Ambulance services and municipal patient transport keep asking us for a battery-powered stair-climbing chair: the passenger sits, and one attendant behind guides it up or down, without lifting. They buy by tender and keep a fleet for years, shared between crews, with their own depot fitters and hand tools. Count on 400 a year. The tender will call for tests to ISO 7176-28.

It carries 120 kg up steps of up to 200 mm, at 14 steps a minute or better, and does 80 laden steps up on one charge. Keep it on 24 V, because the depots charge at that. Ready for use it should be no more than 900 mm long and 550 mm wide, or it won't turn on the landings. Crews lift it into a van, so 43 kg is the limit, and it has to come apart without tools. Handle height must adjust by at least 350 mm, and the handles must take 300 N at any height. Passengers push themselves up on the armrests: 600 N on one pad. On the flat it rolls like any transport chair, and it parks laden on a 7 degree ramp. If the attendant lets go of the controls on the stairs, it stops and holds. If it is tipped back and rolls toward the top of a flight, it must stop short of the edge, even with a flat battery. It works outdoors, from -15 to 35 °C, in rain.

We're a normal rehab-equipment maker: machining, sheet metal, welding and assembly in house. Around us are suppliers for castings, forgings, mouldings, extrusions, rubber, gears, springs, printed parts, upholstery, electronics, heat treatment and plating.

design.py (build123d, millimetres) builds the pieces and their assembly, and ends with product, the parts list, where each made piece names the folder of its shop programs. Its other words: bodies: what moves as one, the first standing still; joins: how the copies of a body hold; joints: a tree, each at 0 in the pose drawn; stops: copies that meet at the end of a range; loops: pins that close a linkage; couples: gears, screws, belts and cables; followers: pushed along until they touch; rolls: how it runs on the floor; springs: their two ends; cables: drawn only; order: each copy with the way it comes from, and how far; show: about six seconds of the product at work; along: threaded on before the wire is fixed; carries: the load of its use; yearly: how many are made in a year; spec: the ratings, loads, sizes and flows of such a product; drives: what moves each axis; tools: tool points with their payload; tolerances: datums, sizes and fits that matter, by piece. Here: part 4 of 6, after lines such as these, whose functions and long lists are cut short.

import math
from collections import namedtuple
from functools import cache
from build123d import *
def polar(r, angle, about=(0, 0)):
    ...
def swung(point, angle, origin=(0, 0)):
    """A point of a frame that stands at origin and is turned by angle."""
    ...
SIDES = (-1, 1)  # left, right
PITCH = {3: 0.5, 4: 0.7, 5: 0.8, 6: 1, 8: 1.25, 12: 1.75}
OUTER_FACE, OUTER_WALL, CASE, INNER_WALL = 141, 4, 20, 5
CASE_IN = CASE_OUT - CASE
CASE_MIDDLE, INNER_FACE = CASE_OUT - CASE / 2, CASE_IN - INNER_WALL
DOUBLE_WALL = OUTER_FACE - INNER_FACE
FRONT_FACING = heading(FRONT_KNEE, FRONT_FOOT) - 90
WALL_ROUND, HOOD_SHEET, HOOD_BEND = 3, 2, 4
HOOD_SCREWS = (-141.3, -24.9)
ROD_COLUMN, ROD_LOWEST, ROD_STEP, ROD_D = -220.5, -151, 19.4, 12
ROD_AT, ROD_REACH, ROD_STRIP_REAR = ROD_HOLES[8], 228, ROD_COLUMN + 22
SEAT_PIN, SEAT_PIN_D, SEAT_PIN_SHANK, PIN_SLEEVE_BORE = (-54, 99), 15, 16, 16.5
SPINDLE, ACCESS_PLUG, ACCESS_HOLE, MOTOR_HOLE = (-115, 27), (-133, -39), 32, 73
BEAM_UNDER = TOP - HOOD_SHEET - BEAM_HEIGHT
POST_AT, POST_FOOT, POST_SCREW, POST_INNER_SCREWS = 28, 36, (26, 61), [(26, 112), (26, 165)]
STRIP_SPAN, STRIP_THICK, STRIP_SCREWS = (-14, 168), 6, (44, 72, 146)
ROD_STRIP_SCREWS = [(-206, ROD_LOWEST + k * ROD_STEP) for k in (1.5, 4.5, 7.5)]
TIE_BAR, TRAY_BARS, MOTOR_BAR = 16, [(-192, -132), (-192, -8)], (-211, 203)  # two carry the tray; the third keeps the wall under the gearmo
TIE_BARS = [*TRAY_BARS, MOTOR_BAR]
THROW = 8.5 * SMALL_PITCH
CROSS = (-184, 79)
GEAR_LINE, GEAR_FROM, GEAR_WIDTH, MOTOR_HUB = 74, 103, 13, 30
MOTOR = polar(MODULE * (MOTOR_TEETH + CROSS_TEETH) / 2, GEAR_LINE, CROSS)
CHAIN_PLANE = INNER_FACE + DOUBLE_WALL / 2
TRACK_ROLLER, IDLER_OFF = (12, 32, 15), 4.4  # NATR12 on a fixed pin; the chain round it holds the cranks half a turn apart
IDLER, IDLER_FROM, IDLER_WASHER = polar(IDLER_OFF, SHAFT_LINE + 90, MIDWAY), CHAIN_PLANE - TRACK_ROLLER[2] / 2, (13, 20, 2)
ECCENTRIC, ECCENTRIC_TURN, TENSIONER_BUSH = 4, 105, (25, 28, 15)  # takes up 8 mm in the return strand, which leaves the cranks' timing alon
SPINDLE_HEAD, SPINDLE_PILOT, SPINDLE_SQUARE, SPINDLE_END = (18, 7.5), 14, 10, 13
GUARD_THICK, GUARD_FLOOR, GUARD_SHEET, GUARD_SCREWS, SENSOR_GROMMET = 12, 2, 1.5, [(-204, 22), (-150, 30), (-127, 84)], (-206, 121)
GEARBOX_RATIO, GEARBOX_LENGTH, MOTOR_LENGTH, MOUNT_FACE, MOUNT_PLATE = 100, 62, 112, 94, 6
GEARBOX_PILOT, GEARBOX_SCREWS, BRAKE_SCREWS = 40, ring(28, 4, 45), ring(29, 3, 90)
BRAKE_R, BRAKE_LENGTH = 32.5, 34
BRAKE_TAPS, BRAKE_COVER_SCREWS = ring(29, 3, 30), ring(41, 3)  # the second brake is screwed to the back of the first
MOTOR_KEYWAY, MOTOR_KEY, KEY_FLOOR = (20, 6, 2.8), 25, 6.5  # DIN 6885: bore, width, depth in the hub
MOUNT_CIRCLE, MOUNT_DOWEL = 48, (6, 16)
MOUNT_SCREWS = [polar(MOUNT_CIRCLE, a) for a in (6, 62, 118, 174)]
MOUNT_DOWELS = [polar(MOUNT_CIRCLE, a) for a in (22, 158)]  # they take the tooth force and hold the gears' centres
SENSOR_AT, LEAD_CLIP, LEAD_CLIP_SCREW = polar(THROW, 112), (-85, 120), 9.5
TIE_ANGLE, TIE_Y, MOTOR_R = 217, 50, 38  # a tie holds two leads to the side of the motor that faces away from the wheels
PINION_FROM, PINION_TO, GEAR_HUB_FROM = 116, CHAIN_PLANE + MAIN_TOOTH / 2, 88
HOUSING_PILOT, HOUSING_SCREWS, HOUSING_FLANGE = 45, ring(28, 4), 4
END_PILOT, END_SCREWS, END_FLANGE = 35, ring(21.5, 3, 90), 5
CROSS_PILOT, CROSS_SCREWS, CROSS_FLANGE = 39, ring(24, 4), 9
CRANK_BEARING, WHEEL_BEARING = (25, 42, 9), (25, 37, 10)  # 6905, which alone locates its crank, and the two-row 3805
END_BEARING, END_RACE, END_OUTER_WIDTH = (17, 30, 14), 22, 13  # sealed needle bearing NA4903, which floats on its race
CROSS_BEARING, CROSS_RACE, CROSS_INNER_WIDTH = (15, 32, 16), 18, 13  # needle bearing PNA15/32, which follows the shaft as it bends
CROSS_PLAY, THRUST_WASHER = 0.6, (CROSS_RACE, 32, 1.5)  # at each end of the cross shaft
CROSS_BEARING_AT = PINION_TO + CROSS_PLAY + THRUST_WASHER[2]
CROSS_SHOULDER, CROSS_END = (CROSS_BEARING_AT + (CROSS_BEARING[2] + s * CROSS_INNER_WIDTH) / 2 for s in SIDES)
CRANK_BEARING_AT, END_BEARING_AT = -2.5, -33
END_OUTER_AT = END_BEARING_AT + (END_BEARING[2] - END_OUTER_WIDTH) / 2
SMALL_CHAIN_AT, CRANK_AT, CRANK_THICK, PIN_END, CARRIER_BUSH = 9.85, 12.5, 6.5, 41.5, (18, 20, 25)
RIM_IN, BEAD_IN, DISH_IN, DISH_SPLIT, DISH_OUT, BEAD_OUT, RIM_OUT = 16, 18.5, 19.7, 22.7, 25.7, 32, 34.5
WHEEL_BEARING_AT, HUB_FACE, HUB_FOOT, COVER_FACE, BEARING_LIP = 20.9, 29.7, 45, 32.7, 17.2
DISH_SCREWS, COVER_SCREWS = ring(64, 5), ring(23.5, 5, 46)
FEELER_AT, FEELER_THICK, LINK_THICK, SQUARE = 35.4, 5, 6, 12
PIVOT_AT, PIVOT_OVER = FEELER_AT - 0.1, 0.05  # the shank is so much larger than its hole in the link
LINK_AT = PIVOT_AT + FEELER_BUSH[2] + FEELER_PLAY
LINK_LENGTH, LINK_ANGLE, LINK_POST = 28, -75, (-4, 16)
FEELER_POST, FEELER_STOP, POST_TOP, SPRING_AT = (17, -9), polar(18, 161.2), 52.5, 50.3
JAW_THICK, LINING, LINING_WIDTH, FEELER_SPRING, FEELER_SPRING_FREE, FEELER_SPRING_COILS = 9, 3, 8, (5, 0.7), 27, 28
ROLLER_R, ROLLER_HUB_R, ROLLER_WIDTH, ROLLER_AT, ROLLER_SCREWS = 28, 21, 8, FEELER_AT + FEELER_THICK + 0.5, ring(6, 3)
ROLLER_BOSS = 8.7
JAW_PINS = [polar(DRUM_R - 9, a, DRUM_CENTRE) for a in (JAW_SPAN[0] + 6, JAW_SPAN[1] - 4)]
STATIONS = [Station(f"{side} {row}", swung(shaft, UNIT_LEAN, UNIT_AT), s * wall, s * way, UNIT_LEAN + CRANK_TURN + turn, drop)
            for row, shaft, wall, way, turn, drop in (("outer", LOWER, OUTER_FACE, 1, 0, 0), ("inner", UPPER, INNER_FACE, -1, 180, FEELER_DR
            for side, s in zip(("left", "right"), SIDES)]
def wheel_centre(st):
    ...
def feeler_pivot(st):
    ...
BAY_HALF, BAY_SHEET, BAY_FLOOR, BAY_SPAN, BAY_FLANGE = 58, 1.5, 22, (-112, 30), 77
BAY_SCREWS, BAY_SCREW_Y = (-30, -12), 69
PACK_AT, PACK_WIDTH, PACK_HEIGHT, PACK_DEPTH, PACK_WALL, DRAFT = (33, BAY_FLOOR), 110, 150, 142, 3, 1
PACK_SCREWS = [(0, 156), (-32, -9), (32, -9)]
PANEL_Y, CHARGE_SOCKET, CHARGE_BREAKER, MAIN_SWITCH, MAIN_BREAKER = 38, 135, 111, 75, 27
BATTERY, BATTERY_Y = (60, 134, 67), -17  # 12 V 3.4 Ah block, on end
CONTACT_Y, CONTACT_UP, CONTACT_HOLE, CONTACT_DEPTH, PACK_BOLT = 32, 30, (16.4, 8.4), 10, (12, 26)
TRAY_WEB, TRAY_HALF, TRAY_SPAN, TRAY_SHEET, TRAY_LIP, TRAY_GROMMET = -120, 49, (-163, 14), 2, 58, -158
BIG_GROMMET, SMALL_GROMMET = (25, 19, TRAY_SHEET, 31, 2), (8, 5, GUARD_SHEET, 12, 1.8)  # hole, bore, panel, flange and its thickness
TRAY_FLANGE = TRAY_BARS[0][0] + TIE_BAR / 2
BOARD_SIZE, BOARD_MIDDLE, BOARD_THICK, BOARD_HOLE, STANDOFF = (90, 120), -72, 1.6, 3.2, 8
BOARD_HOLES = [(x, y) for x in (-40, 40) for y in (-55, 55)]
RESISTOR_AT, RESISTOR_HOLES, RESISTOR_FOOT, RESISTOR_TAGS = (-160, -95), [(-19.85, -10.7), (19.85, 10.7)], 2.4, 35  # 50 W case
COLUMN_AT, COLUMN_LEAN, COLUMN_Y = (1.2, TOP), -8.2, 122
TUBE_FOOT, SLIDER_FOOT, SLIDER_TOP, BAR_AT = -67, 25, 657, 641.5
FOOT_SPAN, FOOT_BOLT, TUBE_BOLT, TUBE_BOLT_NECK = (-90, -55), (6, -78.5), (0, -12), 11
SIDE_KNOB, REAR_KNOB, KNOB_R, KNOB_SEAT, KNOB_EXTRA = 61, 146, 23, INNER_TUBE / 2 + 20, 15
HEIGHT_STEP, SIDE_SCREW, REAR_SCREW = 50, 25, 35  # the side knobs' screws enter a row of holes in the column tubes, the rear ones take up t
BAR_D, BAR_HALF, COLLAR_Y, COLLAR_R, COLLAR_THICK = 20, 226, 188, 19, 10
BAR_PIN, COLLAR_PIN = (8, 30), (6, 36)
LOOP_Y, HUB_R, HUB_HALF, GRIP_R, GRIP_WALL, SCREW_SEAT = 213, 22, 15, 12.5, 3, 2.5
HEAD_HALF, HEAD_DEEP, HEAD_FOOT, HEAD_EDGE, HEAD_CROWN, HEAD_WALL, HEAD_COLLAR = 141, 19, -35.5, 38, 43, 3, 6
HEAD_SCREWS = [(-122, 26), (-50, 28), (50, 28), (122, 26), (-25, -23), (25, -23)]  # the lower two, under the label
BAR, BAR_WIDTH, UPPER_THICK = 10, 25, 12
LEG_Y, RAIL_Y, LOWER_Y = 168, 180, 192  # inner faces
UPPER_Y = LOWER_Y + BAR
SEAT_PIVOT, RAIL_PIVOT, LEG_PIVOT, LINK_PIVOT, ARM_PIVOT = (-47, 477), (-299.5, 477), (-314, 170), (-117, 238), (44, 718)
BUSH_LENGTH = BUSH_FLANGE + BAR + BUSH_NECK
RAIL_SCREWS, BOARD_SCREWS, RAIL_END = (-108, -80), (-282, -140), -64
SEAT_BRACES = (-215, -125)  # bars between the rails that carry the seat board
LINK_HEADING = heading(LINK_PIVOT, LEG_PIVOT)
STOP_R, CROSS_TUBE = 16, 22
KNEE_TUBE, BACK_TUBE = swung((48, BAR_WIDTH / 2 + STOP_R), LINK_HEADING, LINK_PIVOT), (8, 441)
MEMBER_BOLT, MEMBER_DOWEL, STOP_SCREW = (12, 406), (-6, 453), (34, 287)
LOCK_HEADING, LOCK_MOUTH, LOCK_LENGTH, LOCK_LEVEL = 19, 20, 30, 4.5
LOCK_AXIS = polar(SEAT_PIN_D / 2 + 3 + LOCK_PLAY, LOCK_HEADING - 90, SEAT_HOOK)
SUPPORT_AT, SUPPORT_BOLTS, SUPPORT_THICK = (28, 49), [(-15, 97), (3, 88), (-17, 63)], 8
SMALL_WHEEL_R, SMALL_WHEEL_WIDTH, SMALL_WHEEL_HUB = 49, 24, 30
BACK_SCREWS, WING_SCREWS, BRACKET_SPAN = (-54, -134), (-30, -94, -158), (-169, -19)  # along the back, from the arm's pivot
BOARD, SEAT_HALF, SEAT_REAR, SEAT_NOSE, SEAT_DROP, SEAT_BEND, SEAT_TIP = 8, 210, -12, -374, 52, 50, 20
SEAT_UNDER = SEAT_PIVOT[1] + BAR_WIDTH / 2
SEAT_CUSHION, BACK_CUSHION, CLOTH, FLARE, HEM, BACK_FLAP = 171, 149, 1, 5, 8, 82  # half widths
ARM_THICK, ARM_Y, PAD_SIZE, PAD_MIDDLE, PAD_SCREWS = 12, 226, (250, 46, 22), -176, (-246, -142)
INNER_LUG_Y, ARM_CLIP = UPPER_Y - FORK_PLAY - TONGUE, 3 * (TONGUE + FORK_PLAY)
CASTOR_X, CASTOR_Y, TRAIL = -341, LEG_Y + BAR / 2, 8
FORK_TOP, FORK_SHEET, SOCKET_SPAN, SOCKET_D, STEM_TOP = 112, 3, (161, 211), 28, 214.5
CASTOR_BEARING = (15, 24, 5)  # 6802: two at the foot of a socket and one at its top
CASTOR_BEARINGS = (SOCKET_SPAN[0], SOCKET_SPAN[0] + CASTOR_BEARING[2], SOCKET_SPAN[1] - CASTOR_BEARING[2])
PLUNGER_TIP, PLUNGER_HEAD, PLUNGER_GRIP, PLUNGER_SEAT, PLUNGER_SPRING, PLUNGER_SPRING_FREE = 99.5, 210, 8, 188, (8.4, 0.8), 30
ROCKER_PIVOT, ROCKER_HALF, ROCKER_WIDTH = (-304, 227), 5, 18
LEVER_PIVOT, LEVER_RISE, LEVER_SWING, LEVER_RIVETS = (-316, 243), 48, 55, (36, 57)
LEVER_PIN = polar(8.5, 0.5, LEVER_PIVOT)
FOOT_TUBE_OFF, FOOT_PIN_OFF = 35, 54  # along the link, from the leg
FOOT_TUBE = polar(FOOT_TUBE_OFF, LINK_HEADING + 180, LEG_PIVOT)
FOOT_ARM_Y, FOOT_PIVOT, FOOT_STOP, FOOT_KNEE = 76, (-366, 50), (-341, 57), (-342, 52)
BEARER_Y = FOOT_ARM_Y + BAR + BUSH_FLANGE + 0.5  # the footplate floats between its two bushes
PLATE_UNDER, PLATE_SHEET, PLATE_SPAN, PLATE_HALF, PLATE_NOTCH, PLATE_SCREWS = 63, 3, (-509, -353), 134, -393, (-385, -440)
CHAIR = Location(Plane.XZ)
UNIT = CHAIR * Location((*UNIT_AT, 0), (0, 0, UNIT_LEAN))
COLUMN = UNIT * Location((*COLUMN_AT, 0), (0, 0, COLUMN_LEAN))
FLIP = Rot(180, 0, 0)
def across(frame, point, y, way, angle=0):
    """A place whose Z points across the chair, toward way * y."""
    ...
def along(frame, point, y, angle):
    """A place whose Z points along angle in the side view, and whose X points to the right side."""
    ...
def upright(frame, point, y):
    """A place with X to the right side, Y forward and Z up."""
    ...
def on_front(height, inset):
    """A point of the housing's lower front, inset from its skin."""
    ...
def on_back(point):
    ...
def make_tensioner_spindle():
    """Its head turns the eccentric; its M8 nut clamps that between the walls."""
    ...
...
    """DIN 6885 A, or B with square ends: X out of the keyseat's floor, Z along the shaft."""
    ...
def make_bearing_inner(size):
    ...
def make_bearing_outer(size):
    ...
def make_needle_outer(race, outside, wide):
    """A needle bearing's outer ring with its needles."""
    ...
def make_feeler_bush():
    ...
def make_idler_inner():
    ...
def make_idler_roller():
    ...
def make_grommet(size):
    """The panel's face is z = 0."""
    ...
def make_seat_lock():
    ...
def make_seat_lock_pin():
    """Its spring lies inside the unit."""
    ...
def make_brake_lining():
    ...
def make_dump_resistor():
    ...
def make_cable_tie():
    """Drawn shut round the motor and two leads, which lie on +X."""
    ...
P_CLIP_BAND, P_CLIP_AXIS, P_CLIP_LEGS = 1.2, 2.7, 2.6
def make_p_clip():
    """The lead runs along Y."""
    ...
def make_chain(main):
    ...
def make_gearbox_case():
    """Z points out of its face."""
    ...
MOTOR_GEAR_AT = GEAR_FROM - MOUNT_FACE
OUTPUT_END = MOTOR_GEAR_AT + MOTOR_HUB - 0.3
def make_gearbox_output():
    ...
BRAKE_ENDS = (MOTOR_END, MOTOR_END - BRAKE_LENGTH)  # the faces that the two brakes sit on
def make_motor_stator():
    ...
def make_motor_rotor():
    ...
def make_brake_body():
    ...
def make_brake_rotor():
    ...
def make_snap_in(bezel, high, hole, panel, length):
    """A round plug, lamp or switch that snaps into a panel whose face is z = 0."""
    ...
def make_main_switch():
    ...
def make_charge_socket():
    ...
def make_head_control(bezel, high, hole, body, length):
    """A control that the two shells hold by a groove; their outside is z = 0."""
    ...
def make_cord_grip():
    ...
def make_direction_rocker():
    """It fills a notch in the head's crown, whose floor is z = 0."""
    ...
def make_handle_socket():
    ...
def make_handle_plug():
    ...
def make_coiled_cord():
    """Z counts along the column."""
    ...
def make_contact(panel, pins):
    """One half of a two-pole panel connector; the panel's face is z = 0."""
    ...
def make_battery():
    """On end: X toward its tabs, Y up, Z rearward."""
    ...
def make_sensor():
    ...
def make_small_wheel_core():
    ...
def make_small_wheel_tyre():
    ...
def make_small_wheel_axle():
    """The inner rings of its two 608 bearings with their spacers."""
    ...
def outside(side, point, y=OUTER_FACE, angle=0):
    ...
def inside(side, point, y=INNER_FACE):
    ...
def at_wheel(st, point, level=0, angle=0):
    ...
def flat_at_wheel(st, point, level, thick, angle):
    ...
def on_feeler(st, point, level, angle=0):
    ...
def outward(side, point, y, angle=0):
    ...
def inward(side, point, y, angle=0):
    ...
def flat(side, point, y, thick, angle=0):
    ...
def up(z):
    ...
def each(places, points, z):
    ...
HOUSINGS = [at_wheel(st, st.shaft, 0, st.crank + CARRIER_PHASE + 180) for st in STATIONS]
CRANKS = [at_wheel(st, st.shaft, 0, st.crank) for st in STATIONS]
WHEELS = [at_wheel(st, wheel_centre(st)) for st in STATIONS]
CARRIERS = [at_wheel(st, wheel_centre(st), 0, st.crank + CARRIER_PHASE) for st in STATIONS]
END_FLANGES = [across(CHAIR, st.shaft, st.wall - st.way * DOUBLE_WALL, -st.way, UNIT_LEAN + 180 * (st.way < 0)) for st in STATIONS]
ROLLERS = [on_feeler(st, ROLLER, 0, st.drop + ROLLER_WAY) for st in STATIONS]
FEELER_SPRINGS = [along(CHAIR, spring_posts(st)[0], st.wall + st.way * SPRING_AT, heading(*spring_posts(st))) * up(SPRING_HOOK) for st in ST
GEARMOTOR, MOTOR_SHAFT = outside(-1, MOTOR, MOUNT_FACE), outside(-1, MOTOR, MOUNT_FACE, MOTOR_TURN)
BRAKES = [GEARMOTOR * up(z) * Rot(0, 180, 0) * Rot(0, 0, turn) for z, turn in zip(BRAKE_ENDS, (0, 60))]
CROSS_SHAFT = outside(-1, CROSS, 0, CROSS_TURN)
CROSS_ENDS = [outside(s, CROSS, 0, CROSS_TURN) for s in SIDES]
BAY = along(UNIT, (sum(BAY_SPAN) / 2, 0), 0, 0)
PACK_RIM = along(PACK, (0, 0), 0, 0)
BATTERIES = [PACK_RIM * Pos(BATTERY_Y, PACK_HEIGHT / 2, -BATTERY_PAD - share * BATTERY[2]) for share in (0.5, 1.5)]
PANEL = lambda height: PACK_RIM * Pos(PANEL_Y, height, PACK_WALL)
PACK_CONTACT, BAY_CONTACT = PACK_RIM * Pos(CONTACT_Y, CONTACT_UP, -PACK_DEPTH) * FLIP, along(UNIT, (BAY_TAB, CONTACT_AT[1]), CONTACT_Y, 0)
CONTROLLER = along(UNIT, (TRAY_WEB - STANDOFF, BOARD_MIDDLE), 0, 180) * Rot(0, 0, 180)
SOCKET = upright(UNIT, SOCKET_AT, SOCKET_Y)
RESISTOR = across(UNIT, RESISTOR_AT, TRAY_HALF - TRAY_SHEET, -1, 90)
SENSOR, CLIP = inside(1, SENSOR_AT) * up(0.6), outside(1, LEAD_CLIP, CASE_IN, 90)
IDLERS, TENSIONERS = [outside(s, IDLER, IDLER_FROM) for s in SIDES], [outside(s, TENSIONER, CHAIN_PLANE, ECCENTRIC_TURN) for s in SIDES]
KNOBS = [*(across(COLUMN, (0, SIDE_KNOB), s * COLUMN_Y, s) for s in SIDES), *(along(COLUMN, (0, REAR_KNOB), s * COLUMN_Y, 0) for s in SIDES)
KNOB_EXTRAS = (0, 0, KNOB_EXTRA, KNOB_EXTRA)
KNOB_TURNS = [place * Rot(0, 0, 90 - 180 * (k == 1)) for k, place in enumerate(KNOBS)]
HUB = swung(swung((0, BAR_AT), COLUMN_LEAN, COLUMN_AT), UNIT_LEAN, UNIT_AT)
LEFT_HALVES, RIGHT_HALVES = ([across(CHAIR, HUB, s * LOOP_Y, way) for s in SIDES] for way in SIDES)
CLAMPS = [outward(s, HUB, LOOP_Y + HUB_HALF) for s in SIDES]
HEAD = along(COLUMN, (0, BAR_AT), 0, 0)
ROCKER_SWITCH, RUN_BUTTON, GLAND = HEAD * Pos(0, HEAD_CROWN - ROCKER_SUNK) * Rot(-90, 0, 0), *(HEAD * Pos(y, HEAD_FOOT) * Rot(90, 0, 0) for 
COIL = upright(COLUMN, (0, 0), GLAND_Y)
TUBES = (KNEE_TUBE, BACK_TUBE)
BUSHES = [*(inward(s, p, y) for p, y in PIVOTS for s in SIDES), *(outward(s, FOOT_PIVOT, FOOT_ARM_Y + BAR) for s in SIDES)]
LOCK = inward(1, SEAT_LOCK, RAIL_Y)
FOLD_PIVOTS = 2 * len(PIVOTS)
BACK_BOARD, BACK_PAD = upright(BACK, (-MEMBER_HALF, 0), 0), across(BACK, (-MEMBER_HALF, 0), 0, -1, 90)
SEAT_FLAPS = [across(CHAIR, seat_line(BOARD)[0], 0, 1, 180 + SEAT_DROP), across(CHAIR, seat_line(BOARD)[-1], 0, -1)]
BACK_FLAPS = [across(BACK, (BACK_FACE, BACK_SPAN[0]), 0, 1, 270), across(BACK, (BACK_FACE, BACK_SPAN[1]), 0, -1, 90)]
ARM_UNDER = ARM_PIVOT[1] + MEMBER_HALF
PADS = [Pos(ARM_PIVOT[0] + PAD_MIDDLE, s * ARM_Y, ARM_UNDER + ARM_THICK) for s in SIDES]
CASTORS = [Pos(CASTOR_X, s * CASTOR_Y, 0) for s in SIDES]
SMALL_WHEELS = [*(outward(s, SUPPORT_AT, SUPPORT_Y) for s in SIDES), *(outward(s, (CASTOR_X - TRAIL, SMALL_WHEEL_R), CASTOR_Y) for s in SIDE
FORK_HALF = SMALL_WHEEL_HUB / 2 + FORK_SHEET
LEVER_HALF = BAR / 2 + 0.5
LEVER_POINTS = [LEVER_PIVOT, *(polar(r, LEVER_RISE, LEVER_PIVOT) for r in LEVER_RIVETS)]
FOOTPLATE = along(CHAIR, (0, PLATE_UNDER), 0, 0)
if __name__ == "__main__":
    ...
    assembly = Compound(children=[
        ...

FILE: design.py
        *[along(UNIT, (POST_AT + CASE / 2 + STRIP_THICK, v), s * CASE_MIDDLE, 0) * make_sunk_screw(4, 16) for s in SIDES for v in STRIP_SCREWS],  # Strip screw
        *[inside(s, p) * make_button_screw(5, 16) for s in SIDES for p in (*ROD_STRIP_SCREWS, *POST_INNER_SCREWS)],  # Inner wall screw
        *[outside(s, p, CASE_IN) * make_button_screw(6, 16) for s in SIDES for p in TIE_BARS],  # Tie bar screw
        *[along(UNIT, on_front(v, 0), s * CASE_MIDDLE, FRONT_FACING) * make_button_screw(4, 10) for s in SIDES for v in HOOD_SCREWS],  # Hood screw
        *[along(UNIT, ROD_AT, s * CASE_MIDDLE, FRONT_FACING) * up(ROD_D / 2 + 10) * make_set_screw(5, 10) for s in SIDES],  # Rod screw
        *[outside(s, swung(FOOT_BOLT, COLUMN_LEAN, COLUMN_AT)) * make_ring(13, 24, 2.5) for s in SIDES],  # Foot washer
        *[outside(s, swung(FOOT_BOLT, COLUMN_LEAN, COLUMN_AT), OUTER_FACE + 2.5) * make_hex_bolt(12, 25) for s in SIDES],  # Foot bolt
        *[outside(s, swung(TUBE_BOLT, COLUMN_LEAN, COLUMN_AT)) * make_sunk_screw(8, 40) for s in SIDES],  # Tube bolt
        *[inside(s, SEAT_PIN) * make_ring(8.4, 24, 2) for s in SIDES],  # Seat pin washer
        *[inside(s, SEAT_PIN, INNER_FACE - 2) * make_button_screw(8, 16) for s in SIDES],  # Seat pin screw
        outside(-1, MOTOR) * make_snap_in(76, 1.5, MOTOR_HOLE, OUTER_WALL, 0),  # Motor cap-1
        outside(1, MOTOR) * make_brake_cover(),  # Brake cover-1
        *[place * make_sunk_screw(3, 6) for place in each([outside(1, MOTOR)], BRAKE_COVER_SCREWS, 3)],  # Brake cover screw
        *[outside(s, ACCESS_PLUG) * make_snap_in(36, 1.5, ACCESS_HOLE, OUTER_WALL, 0) for s in SIDES],  # Access plug

        GEARMOTOR * make_motor_mount(),  # Motor mount-1
        *[outside(-1, swung(p, 0, MOTOR), CASE_IN) * make_button_screw(6, 16) for p in MOUNT_SCREWS],  # Mount screw
        *[outside(-1, swung(p, 0, MOTOR), CASE_IN - MOUNT_DOWEL[1]) * make_pin(*MOUNT_DOWEL) for p in MOUNT_DOWELS],  # Mount dowel
        GEARMOTOR * make_gearbox_case(),  # Gearbox case-1
        MOTOR_SHAFT * make_gearbox_output(),  # Gearbox output-1
        GEARMOTOR * make_motor_stator(),  # Motor stator-1
        GEARMOTOR * make_motor_rotor(),  # Motor rotor-1
        *[place * make_sunk_screw(5, 16) for place in each([GEARMOTOR], GEARBOX_SCREWS, MOUNT_PLATE)],  # Gearbox screw
        *[place * make_brake_body() for place in BRAKES],  # Motor brake
        *[GEARMOTOR * up(z) * FLIP * make_brake_rotor() for z in BRAKE_ENDS],  # Brake disc
        *[GEARMOTOR * Pos(2.8, 0, z - 5) * make_key(2, 8) for z in BRAKE_ENDS],  # Brake key
        *[place * make_cap_screw(3, 40) for place in each(BRAKES, BRAKE_SCREWS, BRAKE_LENGTH)],  # Brake screw
        MOTOR_SHAFT * Pos(KEY_FLOOR, 0, OUTPUT_END - 0.1 - MOTOR_KEY / 2) * make_key(MOTOR_KEYWAY[1], MOTOR_KEY, True),  # Motor key-1
        MOTOR_SHAFT * up(MOTOR_GEAR_AT) * make_motor_gear(),  # Motor gear-1
        MOTOR_SHAFT * up(MOTOR_GEAR_AT + MOTOR_HUB) * make_ring(8.4, 24, 2),  # Gear washer-1
        MOTOR_SHAFT * up(MOTOR_GEAR_AT + MOTOR_HUB + 2) * make_button_screw(8, 16),  # Gear screw-1
        CROSS_SHAFT * make_cross_shaft(),  # Cross shaft-1
        CROSS_SHAFT * up(0.1 - PINION_FROM) * make_cross_spacer(),  # Cross spacer-1
        CROSS_SHAFT * up(GEAR_FROM) * make_cross_gear(),  # Cross gear-1
        *[place * up(CHAIN_PLANE) * make_chain_pinion() for place in CROSS_ENDS],  # Chain pinion
        *[place * up(PINION_TO + CROSS_PLAY) * make_ring(*THRUST_WASHER) for place in CROSS_ENDS],  # Thrust washer
        *[place * up(CROSS_SHOULDER) * make_ring(CROSS_BEARING[0], CROSS_RACE, CROSS_INNER_WIDTH) for place in CROSS_ENDS],  # Cross bearing inner
        *[place * up(CROSS_BEARING_AT) * make_needle_outer(CROSS_RACE, *CROSS_BEARING[1:]) for place in CROSS_ENDS],  # Cross bearing outer
        *[outside(s, CROSS) * make_cross_flange() for s in SIDES],  # Cross flange
        *[place * make_sunk_screw(4, 14) for place in each([outside(s, CROSS) for s in SIDES], CROSS_SCREWS, CROSS_FLANGE)],  # Cross flange screw
        *[UNIT * up(-s * CHAIN_PLANE) * make_chain(True) for s in SIDES],  # Main chain
        *[outside(s, IDLER, CASE_IN) * make_idler_pin() for s in SIDES],  # Idler pin
        *[place * up(z) * make_ring(*IDLER_WASHER) for place in IDLERS for z in (-IDLER_WASHER[2], TRACK_ROLLER[2])],  # Idler washer
        *[place * make_idler_inner() for place in IDLERS],  # Idler inner
        *[place * make_idler_roller() for place in IDLERS],  # Idler roller
        *[outside(s, SPINDLE, OUTER_FACE, ECCENTRIC_TURN) * make_tensioner_spindle() for s in SIDES],  # Tensioner spindle
        *[place * up(CASE_IN - CHAIN_PLANE) * make_tensioner_eccentric() for place in TENSIONERS],  # Tensioner eccentric
        *[place * up(-TENSIONER_BUSH[2] / 2) * make_ring(*TENSIONER_BUSH) for place in TENSIONERS],  # Tensioner bush
        *[place * make_tensioner_roller() for place in TENSIONERS],  # Tensioner roller
        *[inside(s, SPINDLE) * make_ring(8.4, 24, 2) for s in SIDES],  # Tensioner washer
        *[inside(s, SPINDLE, INNER_FACE - 2) * make_nut(8, 13, 6.8, 2.4) for s in SIDES],  # Tensioner nut
        outside(-1, (0, 0), INNER_FACE - GUARD_THICK) * make_gear_guard(),  # Gear guard-1
        *[inside(-1, p, INNER_FACE - GUARD_THICK) * make_sunk_screw(4, 16) for p in GUARD_SCREWS],  # Gear guard screw
        inside(1, (0, 0)) * make_pinion_guard(),  # Pinion guard-1
        *[inside(1, p, INNER_FACE - GUARD_SHEET) * make_button_screw(4, 6) for p in GUARD_SCREWS],  # Pinion guard screw
        inside(1, SENSOR_GROMMET, INNER_FACE - GUARD_SHEET) * make_grommet(SMALL_GROMMET),  # Sensor grommet-1
        outside(-1, MOTOR, -TIE_Y, TIE_ANGLE) * make_cable_tie(),  # Cable tie-1
        CLIP * make_p_clip(),  # Lead clip-1
        CLIP * Pos(LEAD_CLIP_SCREW, 0, P_CLIP_LEGS) * make_button_screw(4, 6),  # Lead clip screw-1

        *[place * make_crank_housing() for place in HOUSINGS],  # Crank housing
        *[HOUSINGS[k] * Pos(*p, -(OUTER_WALL, INNER_WALL)[k > 1]) * FLIP * make_sunk_screw(4, 8) for k in range(4) for p in HOUSING_SCREWS],  # Housing screw
        *[place * up(CRANK_BEARING_AT) * make_bearing_inner(CRANK_BEARING) for place in CRANKS],  # Crank bearing inner
        *[place * up(CRANK_BEARING_AT) * make_bearing_outer(CRANK_BEARING) for place in HOUSINGS],  # Crank bearing outer
        *[place * make_crankshaft() for place in CRANKS],  # Crankshaft
        *[place * Pos(THROW, 0, PIN_END - 0.5 - CARRIER_BUSH[2]) * make_ring(*CARRIER_BUSH) for place in CRANKS],  # Carrier bush
        *[place * up(-DOUBLE_WALL / 2) * make_crank_sprocket() for place in CRANKS],  # Crank sprocket
        *[place * up(END_BEARING_AT) * make_ring(END_BEARING[0], END_RACE, END_BEARING[2]) for place in CRANKS],  # End bearing inner
        *[place * up(END_OUTER_AT) * make_needle_outer(END_RACE, END_BEARING[1], END_OUTER_WIDTH) for place in HOUSINGS],  # End bearing outer
        *[place * make_end_flange() for place in END_FLANGES],  # End flange
        *[place * make_sunk_screw(4, 10) for place in each(END_FLANGES, END_SCREWS, END_FLANGE)],  # End flange screw
        *[place * up(END_BEARING_AT) * FLIP * make_ring(8.4, 24, 2) for place in CRANKS],  # Crank washer
        *[place * up(END_BEARING_AT - 2) * FLIP * make_button_screw(8, 16) for place in CRANKS],  # Crank screw
        *[flat_at_wheel(st, st.shaft, SMALL_CHAIN_AT, 0, st.crank) * make_chain(False) for st in STATIONS],  # Carrier chain

        *[place * make_inner_dish() for place in WHEELS],  # Inner dish
        *[place * make_outer_dish() for place in WHEELS],  # Outer dish
        *[place * make_tyre() for place in WHEELS],  # Climbing tyre
        *[place * make_hub_cover() for place in WHEELS],  # Hub cover
        *[place * make_sunk_screw(3, 6) for place in each(WHEELS, DISH_SCREWS, DISH_OUT)],  # Dish screw
        *[place * make_sunk_screw(3, 8) for place in each(WHEELS, COVER_SCREWS, COVER_FACE)],  # Hub cover screw
        *[place * up(WHEEL_BEARING_AT) * make_bearing_inner(WHEEL_BEARING) for place in WHEELS],  # Wheel bearing inner
        *[place * up(WHEEL_BEARING_AT) * make_bearing_outer(WHEEL_BEARING) for place in WHEELS],  # Wheel bearing outer
        *[place * up(CLIP_AT + 0.05) * make_circlip(23.9, 1.2, 4.4, 3, 2, 4, 3.6) for place in WHEELS],  # Wheel circlip
        *[place * make_carrier_shaft() for place in CARRIERS],  # Carrier shaft
        *[flat_at_wheel(st, wheel_centre(st), LINK_AT, LINK_THICK, LINK_ANGLE) * make_carrier_link() for st in STATIONS],  # Carrier link
        *[place * up(LINK_AT + LINK_THICK) * make_ring(6.4, 18, 1.6) for place in CARRIERS],  # Carrier washer
        *[place * up(LINK_AT + LINK_THICK + 1.6) * make_button_screw(6, 12) for place in CARRIERS],  # Carrier screw
        *[at_wheel(st, spring_posts(st)[0], POST_TOP - 10) * make_spring_post(10) for st in STATIONS],  # Link post
        *[flat_at_wheel(st, feeler_pivot(st), FEELER_AT, FEELER_THICK, st.drop) * make_feeler_arm() for st in STATIONS],  # Feeler arm
        *[at_wheel(st, feeler_pivot(st), PIVOT_AT) * make_feeler_pivot() for st in STATIONS],  # Feeler pivot
        *[at_wheel(st, feeler_pivot(st), FEELER_AT) * make_feeler_bush() for st in STATIONS],  # Feeler bush
        *[on_feeler(st, FEELER_POST, POST_TOP - 16) * make_spring_post(16) for st in STATIONS],  # Feeler post
        *[on_feeler(st, FEELER_STOP, FEELER_AT) * make_pin(4, 12) for st in STATIONS],  # Feeler stop
        *[flat_at_wheel(st, feeler_pivot(st), FEELER_AT - JAW_THICK, JAW_THICK, st.drop) * make_brake_jaw() for st in STATIONS],  # Brake shoe
        *[flat_at_wheel(st, feeler_pivot(st), FEELER_AT - JAW_THICK, LINING_WIDTH, st.drop) * make_brake_lining() for st in STATIONS],  # Brake lining
        *[on_feeler(st, p, FEELER_AT - JAW_THICK) * make_pin(4, JAW_THICK + FEELER_THICK) for st in STATIONS for p in JAW_PINS],  # Shoe pin
        *[place * up(FEELER_AT + FEELER_THICK) * make_roller_boss() for place in ROLLERS],  # Roller boss
        *[place * make_sunk_screw(3, 12) for place in each(ROLLERS, ROLLER_SCREWS, FEELER_AT + FEELER_THICK + ROLLER_BOSS)],  # Roller screw
        *[place * up(ROLLER_AT) * make_roller_hub() for place in ROLLERS],  # Roller hub
        *[place * up(ROLLER_AT) * make_roller_tyre() for place in ROLLERS],  # Roller tyre
        *[place * make_spring(*FEELER_SPRING, feeler_spring_length(STATIONS[0])) for place in FEELER_SPRINGS[:2]],  # Outer feeler spring
        *[place * make_spring(*FEELER_SPRING, feeler_spring_length(STATIONS[2])) for place in FEELER_SPRINGS[2:]],  # Inner feeler spring

        *[BAY * Rot(0, turn, 0) * make_bay_cheek() for turn in (180, 0)],  # Bay cheek
        UNIT * make_bay_floor(),  # Bay floor-1
        *[upright(UNIT, (u, BEAM_UNDER - BAY_SHEET), s * BAY_SCREW_Y) * FLIP * make_button_screw(5, 10) for s in SIDES for u in BAY_SCREWS],  # Bay screw
        BAY_CONTACT * make_contact(BAY_SHEET, True),  # Bay plug-1
        PACK_RIM * make_pack_case(),  # Pack case-1
        PACK_RIM * make_pack_panel(),  # Pack panel-1
        PACK_RIM * up(PACK_WALL) * make_pack_grip(),  # Pack grip-1
        PACK_RIM * Pos(*PACK_SCREWS[0], PACK_WALL) * make_tapping_screw(13),  # Panel screw-1
        *[place * make_tapping_screw(13) for place in each([PACK_RIM], PACK_SCREWS[1:], 2 * PACK_WALL)],  # Grip screw
        *[place * make_battery() for place in BATTERIES],  # Battery
        *[place * Pos(-BATTERY_Y, 0, z) * make_battery_cradle() for place, z in zip(BATTERIES, (-22, 10))],  # Battery cradle
        BATTERIES[0] * up(BATTERY[2] / 2) * make_battery_pad(),  # Battery pad-1
        PACK_CONTACT * make_contact(PACK_WALL, False),  # Pack socket-1
        PANEL(CHARGE_SOCKET) * make_charge_socket(),  # Charge socket-1
        PANEL(CHARGE_SOCKET) * up(-PACK_WALL) * FLIP * make_nut(8, 13, 4),  # Charge socket nut-1
        PANEL(CHARGE_BREAKER) * make_snap_in(14, 3, 10.2, PACK_WALL, 24),  # Charge breaker-1
        PANEL(MAIN_BREAKER) * make_snap_in(14, 3, 10.2, PACK_WALL, 24),  # Main breaker-1
        PANEL(MAIN_SWITCH) * make_main_switch(),  # Main switch-1
        upright(UNIT, (PACK_BOLT[0], BAY_FLOOR), PACK_BOLT[1]) * make_ring(4, 5, 4),  # Pack insert-1
        upright(UNIT, (PACK_BOLT[0], BAY_FLOOR - BAY_SHEET), PACK_BOLT[1]) * FLIP * make_thumb_screw(4, 8, 16, 0),  # Pack screw-1
        upright(UNIT, (0, 0), 0) * make_controller_tray(),  # Controller tray-1
        upright(UNIT, (TRAY_GROMMET, TRAY_SPAN[1]), 0) * make_grommet(BIG_GROMMET),  # Tray grommet-1
        *[along(UNIT, (TRAY_FLANGE + TRAY_SHEET, v), s * BAY_SCREW_Y, 0) * make_button_screw(5, 10) for s in SIDES for _, v in TRAY_BARS],  # Tray screw
        *[place * make_ring(3, 4.2, STANDOFF) for place in each([CONTROLLER], BOARD_HOLES, -STANDOFF)],  # Standoff
        CONTROLLER * make_control_board(),  # Control board-1
        *[place * make_button_screw(3, 8) for place in each([CONTROLLER], BOARD_HOLES, BOARD_THICK)],  # Board screw
        RESISTOR * make_dump_resistor(),  # Dump resistor-1
        *[place * FLIP * make_button_screw(3, 8) for place in each([RESISTOR], RESISTOR_HOLES, -TRAY_SHEET)],  # Resistor screw
        *[place * make_nut(3, 5.5, 2.4) for place in each([RESISTOR], RESISTOR_HOLES, RESISTOR_FOOT)],  # Resistor nut
        SENSOR * make_sensor(),  # Step sensor-1
        outside(1, SENSOR_AT, CASE_IN) * make_nut(8, 13, 4),  # Sensor nut-1
        SOCKET * make_handle_socket(),  # Handle socket-1
        SOCKET * up(-HOOD_SHEET) * FLIP * make_nut(12, 14, 2),  # Socket nut-1
        SOCKET * make_handle_plug(),  # Handle plug-1

        *[upright(COLUMN, (0, TUBE_FOOT), s * COLUMN_Y) * Rot(0, 0, 180 * (s < 0)) * make_column_tube() for s in SIDES],  # Column tube
        upright(COLUMN, (0, SLIDER_FOOT), -COLUMN_Y) * make_sliding_tube(-1),  # Left sliding tube-1
        upright(COLUMN, (0, SLIDER_FOOT), COLUMN_Y) * make_sliding_tube(1),  # Right sliding tube-1

        *[place * make_knob_boss() for place in KNOBS],  # Knob boss
        *[place * make_knob(0) for place in KNOB_TURNS[:2]],  # Side knob
        *[place * make_knob(KNOB_EXTRA) for place in KNOB_TURNS[2:]],  # Rear knob
        *[place * up(KNOB_SEAT) * make_hex_bolt(8, SIDE_SCREW) for place in KNOB_TURNS[:2]],  # Side clamp screw
        *[place * up(KNOB_SEAT + KNOB_EXTRA) * make_hex_bolt(8, REAR_SCREW) for place in KNOB_TURNS[2:]],  # Rear clamp screw
        *[place * up(KNOB_TOP + extra - 3) * make_cap(16) for place, extra in zip(KNOBS, KNOB_EXTRAS)],  # Knob cap
        COLUMN * Pos(0, BAR_AT) * make_handle_bar(),  # Handle bar-1
        *[HEAD * Pos(s * COLUMN_Y, 0, -BAR_PIN[1] / 2) * make_pin(*BAR_PIN) for s in SIDES],  # Bar pin
        *[across(COLUMN, (0, BAR_AT), s * COLLAR_Y, s) * make_handle_collar() for s in SIDES],  # Handle collar
        *[HEAD * Pos(s * (COLLAR_Y + COLLAR_THICK / 2), 0, -COLLAR_PIN[1] / 2) * make_pin(*COLLAR_PIN) for s in SIDES],  # Collar pin
        *[place * make_handle_half(-1) for place in LEFT_HALVES],  # Handle screw half
        *[place * make_handle_half(1) for place in RIGHT_HALVES],  # Handle boss half
        *[place * make_grip_inlay(-1) for place in LEFT_HALVES],  # Screw half inlay
        *[place * make_grip_inlay(1) for place in RIGHT_HALVES],  # Boss half inlay
        *[place * make_tapping_screw(9.5) for place in each(LEFT_HALVES, LOOP_BOSSES, SCREW_SEAT)],  # Handle screw
        *[across(CHAIR, swung(p, 0, HUB), s * LOOP_Y + way * PLUG_SEAT, way) * make_cap(8) for s in SIDES for way in SIDES for p in LOOP_BOSSES],  # Handle plug cap
        *[place * make_handle_clamp() for place in CLAMPS],  # Handle clamp
        *[place * up(CLAMP_SEAT) * make_hex_bolt(8, 20) for place in CLAMPS],  # Handle clamp screw
        *[place * up(CLAMP_HEIGHT - 2.5) * make_cap(40) for place in CLAMPS],  # Clamp cap
        HEAD * make_head_shell(True),  # Rear head shell-1
        HEAD * Rot(0, 180, 0) * make_head_shell(False),  # Front head shell-1
        *[place * make_tapping_screw(13) for place in each([HEAD], HEAD_SCREWS, HEAD_WALL)],  # Head screw
        *[place * make_cap(8) for place in each([HEAD], HEAD_SCREWS, HEAD_PLUG_SEAT)],  # Head plug cap
        ROCKER_SWITCH * make_direction_rocker(),  # Direction rocker-1
        HEAD * SPEED_PLACE * make_head_control(18, 7, 10.2, 16, 16),  # Speed knob-1
        RUN_BUTTON * make_head_control(20, 5, 16.2, 20, 18),  # Run button-1
        GLAND * make_cord_grip(),  # Cord grip-1
        COIL * make_coiled_cord(),  # Coiled cord-1

        outward(-1, (0, 0), LOWER_Y) * make_lower_member(-1),  # Left lower member-1
        outward(1, (0, 0), LOWER_Y) * make_lower_member(1),  # Right lower member-1
        outward(-1, (0, 0), UPPER_Y) * make_upper_member(-1),  # Left upper member-1
        outward(1, (0, 0), UPPER_Y) * make_upper_member(1),  # Right upper member-1
        *[outward(s, MEMBER_DOWEL, LOWER_Y) * make_pin(6, 16) for s in SIDES],  # Member dowel
        *[outward(s, MEMBER_BOLT, UPPER_Y + UPPER_THICK) * make_button_screw(8, 20) for s in SIDES],  # Member bolt
        *[along(CHAIR, LOCK_AXIS, s * (LOWER_Y + LOCK_LEVEL), LOCK_HEADING) * up(LOCK_MOUTH) * make_thumb_screw(6, LOCK_LENGTH, 15, 10, 2) for s in SIDES],  # Lock bolt
        *[outward(s, STOP_SCREW, UPPER_Y) * make_button_screw(4, 8) for s in SIDES],  # Hook screw
        *[flat(s, (0, 0), UPPER_Y, SUPPORT_THICK) * make_support_plate() for s in SIDES],  # Support plate
        *[outward(s, p, UPPER_Y + SUPPORT_THICK) * make_button_screw(6, 16) for s in SIDES for p in SUPPORT_BOLTS],  # Support screw
        *[CHAIR * Pos(*p) * make_cross_tube() for p in TUBES],  # Cross tube
        *[inward(s, KNEE_TUBE, LOWER_Y) * make_tube_end(STOP_R) for s in SIDES],  # Knee tube end
        *[inward(s, BACK_TUBE, LOWER_Y) * make_tube_end(CROSS_TUBE / 2) for s in SIDES],  # Back tube end
        *[along(CHAIR, p, s * (LOWER_Y - PLUG_PIN), 0) * up(CROSS_TUBE / 2) * make_button_screw(5, 16) for p in TUBES for s in SIDES],  # Tube end screw
        *[outward(s, KNEE_TUBE, UPPER_Y) * make_button_screw(8, 25) for s in SIDES],  # Knee tube bolt
        *[outward(s, BACK_TUBE, UPPER_Y) * make_sunk_screw(8, 25) for s in SIDES],  # Back tube bolt
        *[place * make_pivot_bush() for place in BUSHES],  # Pivot bush
        *[place * up(-UPPER_THICK) * FLIP * make_button_screw(8, 40) for place in BUSHES[:2]],  # Seat pivot bolt
        *[place * up(-BAR) * FLIP * make_button_screw(8, 35) for place in BUSHES[2:6] + BUSHES[8:]],  # Pivot bolt
        *[place * up(-BAR - 2) * FLIP * make_button_screw(8, 40) for place in BUSHES[6:8]],  # Leg pivot bolt
        *[outward(s, p, RAIL_Y + BAR) * make_ring(8.4, 24, 2) for p in (LEG_PIVOT, FOOT_TUBE) for s in SIDES],  # Link washer
        *[place * up(BUSH_LENGTH) * make_disc_spring() for place in BUSHES[:FOLD_PIVOTS]],  # Pivot spring
        *[place * up(BUSH_LENGTH) * make_ring(8.4, 16, 1.6) for place in BUSHES],  # Pivot washer
        *[place * up(BUSH_LENGTH + 1.6) * make_nut(8, 13, 6.8, 2.4) for place in BUSHES],  # Pivot nut
        *[flat(s, SEAT_PIVOT, RAIL_Y + BAR, BAR) * make_rail_plate() for s in SIDES],  # Rail plate
        *[flat(s, RAIL_PIVOT, RAIL_Y, BAR) * make_seat_rail() for s in SIDES],  # Seat rail
        *[CHAIR * Pos(x, SEAT_PIVOT[1]) * make_seat_brace() for x in SEAT_BRACES],  # Seat brace
        *[inward(s, (x, SEAT_PIVOT[1]), RAIL_Y) * make_button_screw(6, 20) for s in SIDES for x in RAIL_SCREWS],  # Rail screw
        *[flat(s, LEG_PIVOT, LEG_Y, BAR) * make_front_leg() for s in SIDES],  # Front leg
        *[flat(s, LEG_PIVOT, RAIL_Y, BAR, LINK_HEADING + 180) * make_lower_link() for s in SIDES],  # Lower link
        LOCK * make_seat_lock(),  # Seat lock-1
        LOCK * make_seat_lock_pin(),  # Seat lock pin-1

        CHAIR * make_seat_board(),  # Seat board-1
        *[upright(CHAIR, (x, SEAT_UNDER + BOARD), s * (RAIL_Y + BAR / 2)) * make_sunk_screw(5, 20) for s in SIDES for x in BOARD_SCREWS],  # Seat board screw
        CHAIR * make_foam("seat"),  # Seat cushion-1
        CHAIR * make_cover("seat"),  # Seat cover-1
        BACK_BOARD * make_back_board(),  # Back board-1
        BACK_PAD * make_foam("back"),  # Back cushion-1
        BACK_PAD * make_cover("back"),  # Back cover-1
        *[place * make_cover_flap(SEAT_CUSHION) for place in SEAT_FLAPS],  # Seat flap
        *[place * make_cover_flap(BACK_FLAP) for place in BACK_FLAPS],  # Back flap
        *[BACK_BOARD * Pos(s * UPPER_Y, 0, sum(BRACKET_SPAN) / 2) * Rot(0, 180 * (s < 0), 0) * make_back_bracket() for s in SIDES],  # Back bracket
        *[outward(s, on_back((9, b)), UPPER_Y + UPPER_THICK) * make_sunk_screw(6, 25) for s in SIDES for b in BACK_SCREWS],  # Bracket screw
        *[BACK_BOARD * on_wing(s, b, BOARD) * make_sunk_screw(5, 16) for s in SIDES for b in WING_SCREWS],  # Back board screw
        Pos(ARM_PIVOT[0], -UPPER_Y, ARM_UNDER) * make_arm_bar(-1),  # Left arm bar-1
        Pos(ARM_PIVOT[0], UPPER_Y, ARM_UNDER) * make_arm_bar(1),  # Right arm bar-1
        *[outward(s, ARM_PIVOT, INNER_LUG_Y) * make_arm_pivot() for s in SIDES],  # Arm pivot
        *[outward(s, ARM_PIVOT, INNER_LUG_Y + ARM_CLIP + 0.05) * make_e_clip() for s in SIDES],  # Arm clip
        *[place * make_arm_pad() for place in PADS],  # Arm pad
        *[place * make_pad_insert() for place in PADS],  # Pad insert
        *[Pos(ARM_PIVOT[0] + x, s * ARM_Y, ARM_UNDER) * FLIP * make_button_screw(5, 16) for s in SIDES for x in PAD_SCREWS],  # Pad screw

        *[place * make_small_wheel_core() for place in SMALL_WHEELS],  # Small wheel core
        *[place * make_small_wheel_tyre() for place in SMALL_WHEELS],  # Small wheel tyre
        *[place * make_small_wheel_axle() for place in SMALL_WHEELS],  # Small wheel axle
        *[place * up(SMALL_WHEEL_HUB / 2) * make_button_screw(8, 40) for place in SMALL_WHEELS[:2]],  # Support axle bolt
        *[place * up(FORK_HALF) * make_button_screw(8, 45) for place in SMALL_WHEELS[2:]],  # Castor axle bolt
        *[place * up(-FORK_HALF) * FLIP * make_nut(8, 13, 6.8, 2.4) for place in SMALL_WHEELS[2:]],  # Castor axle nut
        *[place * up(SOCKET_SPAN[0]) * make_castor_socket() for place in CASTORS],  # Castor socket
        *[place * up(z) * make_bearing_inner(CASTOR_BEARING) for place in CASTORS for z in CASTOR_BEARINGS],  # Castor bearing inner
        *[place * up(z) * make_bearing_outer(CASTOR_BEARING) for place in CASTORS for z in CASTOR_BEARINGS],  # Castor bearing outer
        *[place * up(CASTOR_BEARINGS[1] + CASTOR_BEARING[2]) * make_castor_spacer() for place in CASTORS],  # Castor spacer
        *[place * make_castor_stem() for place in CASTORS],  # Castor stem
        *[along(CHAIR, (CASTOR_X, 0), s * CASTOR_Y, 0) * make_castor_fork() for s in SIDES],  # Castor fork
        *[place * up(SOCKET_SPAN[1] + 0.15) * make_circlip(14.3, 1, 3.6, 2.2, 1.7, 3.4, 3.3) for place in CASTORS],  # Castor circlip
        *[place * make_brake_plunger() for place in CASTORS],  # Brake plunger
        *[place * make_plunger_head() for place in CASTORS],  # Plunger head
        *[place * up(PLUNGER_SEAT) * make_spring(*PLUNGER_SPRING, PLUNGER_HEAD - PLUNGER_SEAT) for place in CASTORS],  # Plunger spring
        *[Pos(ROCKER_PIVOT[0], s * CASTOR_Y, ROCKER_PIVOT[1]) * make_brake_rocker() for s in SIDES],  # Brake rocker
        *[outward(s, ROCKER_PIVOT, CASTOR_Y + ROCKER_WIDTH / 2) * make_rivet(ROCKER_WIDTH) for s in SIDES],  # Rocker rivet
        *[flat(s, LEVER_PIVOT, CASTOR_Y + way * LEVER_HALF, 2 * way, LEVER_RISE) * make_brake_lever() for s in SIDES for way in SIDES],  # Brake lever
        *[flat(s, LEVER_PIVOT, CASTOR_Y - LEVER_HALF, 2 * LEVER_HALF, LEVER_RISE) * make_lever_grip() for s in SIDES],  # Lever grip
        *[outward(s, p, CASTOR_Y + LEVER_HALF + 2) * make_rivet(2 * LEVER_HALF + 4) for s in SIDES for p in LEVER_POINTS],  # Lever rivet
        *[outward(s, LEVER_PIN, CASTOR_Y - 8) * make_pin(3, 16) for s in SIDES],  # Lever stop
        CHAIR * Pos(*FOOT_TUBE) * make_foot_tube(),  # Foot tube-1
        *[flat(s, FOOT_TUBE, RAIL_Y - BAR, BAR, LINK_HEADING + 180) * make_foot_tube_end() for s in SIDES],  # Foot tube end
        *[outward(s, FOOT_TUBE, RAIL_Y + BAR + 2) * make_button_screw(8, 25) for s in SIDES],  # Foot tube bolt
        *[outward(s, polar(FOOT_PIN_OFF, LINK_HEADING + 180, LEG_PIVOT), RAIL_Y + BAR) * make_button_screw(5, 20) for s in SIDES],  # Foot tube screw
        *[flat(s, FOOT_PIVOT, FOOT_ARM_Y, BAR) * make_foot_arm() for s in SIDES],  # Foot arm
        *[outward(s, FOOT_STOP, FOOT_ARM_Y) * make_pin(8, 20) for s in SIDES],  # Foot stop
        *[flat(s, FOOT_PIVOT, BEARER_Y, BAR) * make_foot_bearer() for s in SIDES],  # Foot bearer
        FOOTPLATE * make_footplate(),  # Footplate-1
        *[upright(CHAIR, (x, PLATE_UNDER + PLATE_SHEET), s * (BEARER_Y + BAR / 2)) * make_sunk_screw(4, 12) for s in SIDES for x in PLATE_SCREWS],  # Footplate screw
        up(PLATE_UNDER + PLATE_SHEET) * Rot(0, 0, -90) * make_foot_mat(),  # Foot mat-1
    ])


# ---------------------------------------------------------------- product

def of(k, *names):
    """The copies that belong to the k-th wheel or side; (name, n) where it has n of them."""
    runs = [(name, 1) if isinstance(name, str) else name for name in names]
    return [f"{name}-{k * count + n + 1}" for name, count in runs for n in range(count)]


def both(*names):
    return of(0, *names) + of(1, *names)


def spot(place, x=0, y=0, z=0):
    return [round(v, 3) for v in (place * Pos(x, y, z)).position]


def axis_of(place, x=0, y=0, z=1):
    return [round(v, 5) for v in (place * Pos(x, y, z)).position - place.position]


def side_point(point, y=0):
    return [round(point[0], 3), y, round(point[1], 3)]


def toward(angle):
    return side_point(polar(1, angle))


def sideways(way):
    return [0, way, 0]


def made(material, finish, *names, **more):
    return {name: {"folder": name.lower().replace(" ", "_"), "material": material, "finish": finish, **more} for name in names}


def stock(sizes, **more):
    return {name: {"bought": size, **more} for name, size in sizes.items()}


def unit(bought, material, finish, grams, **more):
    return {"bought": bought, "material": material, "finish": finish, "grams": grams, **more}


def thread(d, start, end, male=False, pitch=None):
    return {"male": male, "d": d, "pitch": pitch or PITCH[d], "from": list(start), "to": list(end)}


PLATE, SHEET, STEEL, BAR_STEEL = "aluminium 6061-T6", "aluminium 5052-H32", "structural steel S355", "steel C45"
GREY, GREEN, BLACK, BLUE = "#c9cbcb", "#2a9a84", "#1b1b1d", "#23508c"
GEARMOTOR_NAME = f"DC gear motor 24 V 275 W 3000 rpm, suppressed, with planetary gearbox {GEARBOX_RATIO}:1, rear shaft 8 x 46"
BRAKE_NAME = "spring-applied brake 2 N m, 24 V, bore 8, 65 x 34, tapped behind for a second one"
END_BEARING_NAME = "sealed needle roller bearing NA4903-2RS, 17 x 30 x 14"
CROSS_BEARING_NAME = "aligning needle roller bearing PNA15/32, 15 x 32 x 16, greased"
IDLER_NAME = "sealed yoke track roller NATR12-PP, 12 x 32 x 15"
LOCK_NAME = "short sprung index plunger M10 x 1, hardened pin 6, travel 6, knob 21"
SMALL_WHEEL_NAME = "wheel 98 x 24 with polyurethane tyre and two 608 bearings, 90 kg"

PIECES = {
    **made(PLATE, f"{GREY} paint", "Left wall", "Right wall", "Brake cover"),
    **made(SHEET, f"{GREY} paint", "Hood"),
    **made(PLATE, f"{BLACK} paint", "Left inner wall", "Right inner wall", "Rear post"),
    **made(SHEET, f"{BLACK} paint", "Bay cheek", "Bay floor", "Controller tray", "Pinion guard"),
    **made(PLATE, "aluminium", "Top beam", "Column foot", "Rod strip", "Tie bar", "Pin sleeve", "Motor mount", "Cross spacer", "Cross flange", "End flange", "Inner dish", "Outer dish", "Hub cover", "Roller boss",
           "Left sliding tube", "Right sliding tube", "Knob boss", "Left lower member", "Right lower member", "Left upper member", "Right upper member", "Support plate", "Cross tube", "Knee tube end", "Back tube end",
           "Rail plate", "Seat rail", "Seat brace", "Front leg", "Lower link", "Back bracket", "Left arm bar", "Right arm bar", "Castor socket", "Castor spacer", "Brake rocker", "Lever grip", "Foot tube", "Foot tube end", "Foot arm", "Foot bearer"),
    **made(SHEET, "aluminium", "Footplate"),
    **made("acetal (POM)", f"{BLACK} plastic", "Slide strip", "Case rim", "Gear guard", "Roller hub"),
    **made(BAR_STEEL, "zinc steel", "Seat pin", "Crank housing", "Handle bar", "Handle collar", "Arm pivot"),
    "Tensioner spindle": made(BAR_STEEL, "zinc steel", "Tensioner spindle")["Tensioner spindle"] | {"threads": [thread(8, (0, 0, -DOUBLE_WALL - 0.5), (0, 0, -DOUBLE_WALL - SPINDLE_END), True)]},
    **made("alloy steel 42CrMo4", "zinc steel", "Seat rod", "Crankshaft", "Carrier shaft", "Carrier link", "Column tube"),
    **made("stainless steel 420", "stainless steel", "Feeler pivot"),
    **made(BAR_STEEL, "blackened steel", "Motor gear", "Cross gear", "Cross shaft", "Chain pinion", "Crank sprocket", "Tensioner eccentric", "Tensioner roller"),
    **made(STEEL, "zinc steel", "Feeler arm", "Brake shoe", "Castor stem", "Castor fork", "Pad insert"),
    **made("stainless steel 304", "stainless steel", "Brake plunger", "Plunger head", "Brake lever"),
    **made("phosphor bronze", "bronze", "Pivot bush"),
    **made("stainless spring steel 301", "stainless steel", "Outer feeler spring", "Inner feeler spring"),
    **made("spring steel", "blackened steel", "Plunger spring"),
    **made("rubber NR", "black rubber", "Climbing tyre", "Roller tyre"),
    **made("rubber EPDM", "black rubber", "Foot mat"),
    **made("foam", "black foam", "Arm pad", "Battery cradle", "Battery pad"),
    **made("foam", "yellow foam", "Seat cushion", "Back cushion"),
    **made("fabric", f"{BLUE} fabric", "Seat cover", "Back cover", "Seat flap", "Back flap"),
    **made("ABS", f"{GREY} plastic", "Seat board", "Back board", "Pack case", "Pack panel", "Rear head shell", "Front head shell"),
    **made("ABS", f"{GREEN} plastic", "Pack grip"),
    **made("TPE", f"{GREEN} plastic", "Knob cap", "Clamp cap"),
    **made("PA6-GF30", f"{GREY} plastic", "Handle screw half", "Handle boss half", "Handle clamp"),
    **made("TPE", f"{GREY} plastic", "Handle plug cap"),
    "Head plug cap": made("TPE", f"{GREY} plastic", "Handle plug cap")["Handle plug cap"],
    **made("PA6-GF30", f"{GREEN} plastic", "Side knob", "Rear knob"),
    **made("TPU", f"{GREEN} rubber", "Screw half inlay", "Boss half inlay"),
    **made("FR4", "green plastic", "Control board"),
    **made(BAR_STEEL, "zinc steel", "Idler pin"),
    **stock({"Wall screw": "ISO10642 M4x16", "Case screw": "ISO10642 M4x30", "Strip screw": "ISO10642 M4x16", "Inner wall screw": "ISO7380 M5x16", "Tie bar screw": "ISO7380 M6x16", "Hood screw": "ISO7380 M4x10",
             "Rod screw": "ISO4026 M5x10", "Tensioner nut": "ISO7040 M8", "Foot washer": "ISO7089 M12", "Foot bolt": "ISO4017 M12x25", "Seat pin screw": "ISO7380 M8x16",
             "Mount screw": "ISO7380 M6x16", "Gearbox screw": "ISO10642 M5x16", "Brake screw": "ISO4762 M3x40", "Brake cover screw": "ISO10642 M3x6", "Gear screw": "ISO7380 M8x16", "Cross flange screw": "ISO10642 M4x14", "Housing screw": "ISO10642 M4x8",
             "Lead clip screw": "ISO7380 M4x6", "Gear guard screw": "ISO10642 M4x16", "Pinion guard screw": "ISO7380 M4x6",
             "End flange screw": "ISO10642 M4x10", "Dish screw": "ISO10642 M3x6", "Hub cover screw": "ISO10642 M3x8",
             "Carrier screw": "ISO7380 M6x12", "Resistor screw": "ISO7380 M3x8", "Resistor nut": "ISO4032 M3", "Roller screw": "ISO10642 M3x12", "Bay screw": "ISO7380 M5x10",
             "Panel screw": "TAPPING 3.5x13", "Grip screw": "TAPPING 3.5x13", "Charge socket": "JACK 5.5x2.1", "Charge socket nut": "ISO4035 M8x1", "Tray screw": "ISO7380 M5x10", "Standoff": "STANDOFF M3x8",
             "Board screw": "ISO7380 M3x8", "Sensor nut": "ISO4035 M8x1", "Side clamp screw": f"ISO4017 M8x{SIDE_SCREW}", "Rear clamp screw": f"ISO4017 M8x{REAR_SCREW}",
             "Handle screw": "TAPPING 3.5x9.5", "Handle clamp screw": "ISO4017 M8x20", "Head screw": "TAPPING 3.5x13", "Back tube bolt": "ISO10642 M8x25",
             "Pivot washer": "ISO7089 M8", "Pivot nut": "ISO7040 M8", "Seat board screw": "ISO10642 M5x20", "Bracket screw": "ISO10642 M6x25", "Back board screw": "ISO10642 M5x16", "Pad screw": "ISO7380 M5x16",
             "Support axle bolt": "ISO7380 M8x40", "Castor axle bolt": "ISO7380 M8x45", "Castor axle nut": "ISO7040 M8", "Rocker rivet": "RIVET 4x18", "Lever rivet": "RIVET 4x15",
             "Footplate screw": "ISO10642 M4x12"}, finish="zinc steel"),
    **stock({"Crank screw": "ISO7380 M8x16", "Tube bolt": "ISO10642 M8x40", "Member bolt": "ISO7380 M8x20", "Hook screw": "ISO7380 M4x8", "Support screw": "ISO7380 M6x16", "Tube end screw": "ISO7380 M5x16", "Knee tube bolt": "ISO7380 M8x25",
             "Seat pivot bolt": "ISO7380 M8x40", "Pivot bolt": "ISO7380 M8x35", "Leg pivot bolt": "ISO7380 M8x40", "Rail screw": "ISO7380 M6x20", "Foot tube bolt": "ISO7380 M8x25", "Foot tube screw": "ISO7380 M5x20",
             "Castor bearing inner": "BEARING 6802", "Castor bearing outer": "BEARING 6802"}, finish="blackened steel"),
    **stock({"Arm clip": "DIN6799 6"}, flexible=True),
    **{name: unit(f"parallel grooved pin ISO 8740, {d} x {length}", "steel", "zinc steel", round(0.0062 * d * d * length, 1))
       for name, d, length in (("Feeler stop", 4, 12), ("Shoe pin", 4, JAW_THICK + FEELER_THICK), ("Rim dowel", 4, 12), ("Lever stop", 3, 16), ("Foot stop", 8, 20), ("Bar pin", *BAR_PIN), ("Collar pin", *COLLAR_PIN), ("Member dowel", 6, 16),
                               ("Mount dowel", *MOUNT_DOWEL))},
    **{f"Crank bearing {ring}": unit("deep groove ball bearing 6905-2RS, 25 x 42 x 9", "bearing steel 100Cr6", "steel", grams) for ring, grams in (("inner", 14), ("outer", 28))},
    **{f"Wheel bearing {ring}": unit("double row angular contact ball bearing 3805-2RS, 25 x 37 x 10", "bearing steel 100Cr6", "steel", grams) for ring, grams in (("inner", 12), ("outer", 22))},
    **{f"End bearing {ring}": unit(END_BEARING_NAME, "bearing steel 100Cr6", "steel", grams) for ring, grams in (("inner", 16), ("outer", 24))},
    **{f"Cross bearing {ring}": unit(CROSS_BEARING_NAME, "bearing steel 100Cr6", "steel", grams) for ring, grams in (("inner", 8), ("outer", 54))},
    "Pivot spring": unit("disc spring DIN 2093 B 22.5, 22.5 x 11.2 x 0.8, free height 1.45", "spring steel", "blackened steel", 1.9, flexible=True),
    **{name: unit("large washer ISO 7093 M8, 8.4 x 24 x 2", "steel", finish, 6) for name, finish in (("Seat pin washer", "zinc steel"), ("Gear washer", "zinc steel"), ("Tensioner washer", "zinc steel"),
                                                                                                    ("Crank washer", "blackened steel"), ("Link washer", "blackened steel"))},
    "Carrier washer": unit("large washer ISO 7093 M6, 6.4 x 18 x 1.6", "steel", "zinc steel", 3),
    "Idler washer": unit("small washer ISO 7092 M12, 13 x 20 x 2", "steel", "zinc steel", 2.8),
    "Thrust washer": unit("dry-running plastic thrust washer 18 x 32 x 1.5", "PA6", "dark grey plastic", 1.1),
    "Brake key": unit("round-ended drive key 2 x 2 x 8", BAR_STEEL, "steel", 0.2),
    "Motor key": unit(f"square-ended drive key 6 x 6 x {MOTOR_KEY}", BAR_STEEL, "steel", 7),
    "Wheel circlip": unit("shaft circlip DIN 471 25 x 1.2, groove 23.9 x 1.3", "spring steel", "blackened steel", 1.9),
    "Feeler bush": unit("flanged plain bush 14 x 16 x 6, flange 22, dry-running plastic, 80 MPa", "PA6-GF30", "dark grey plastic", 0.7),
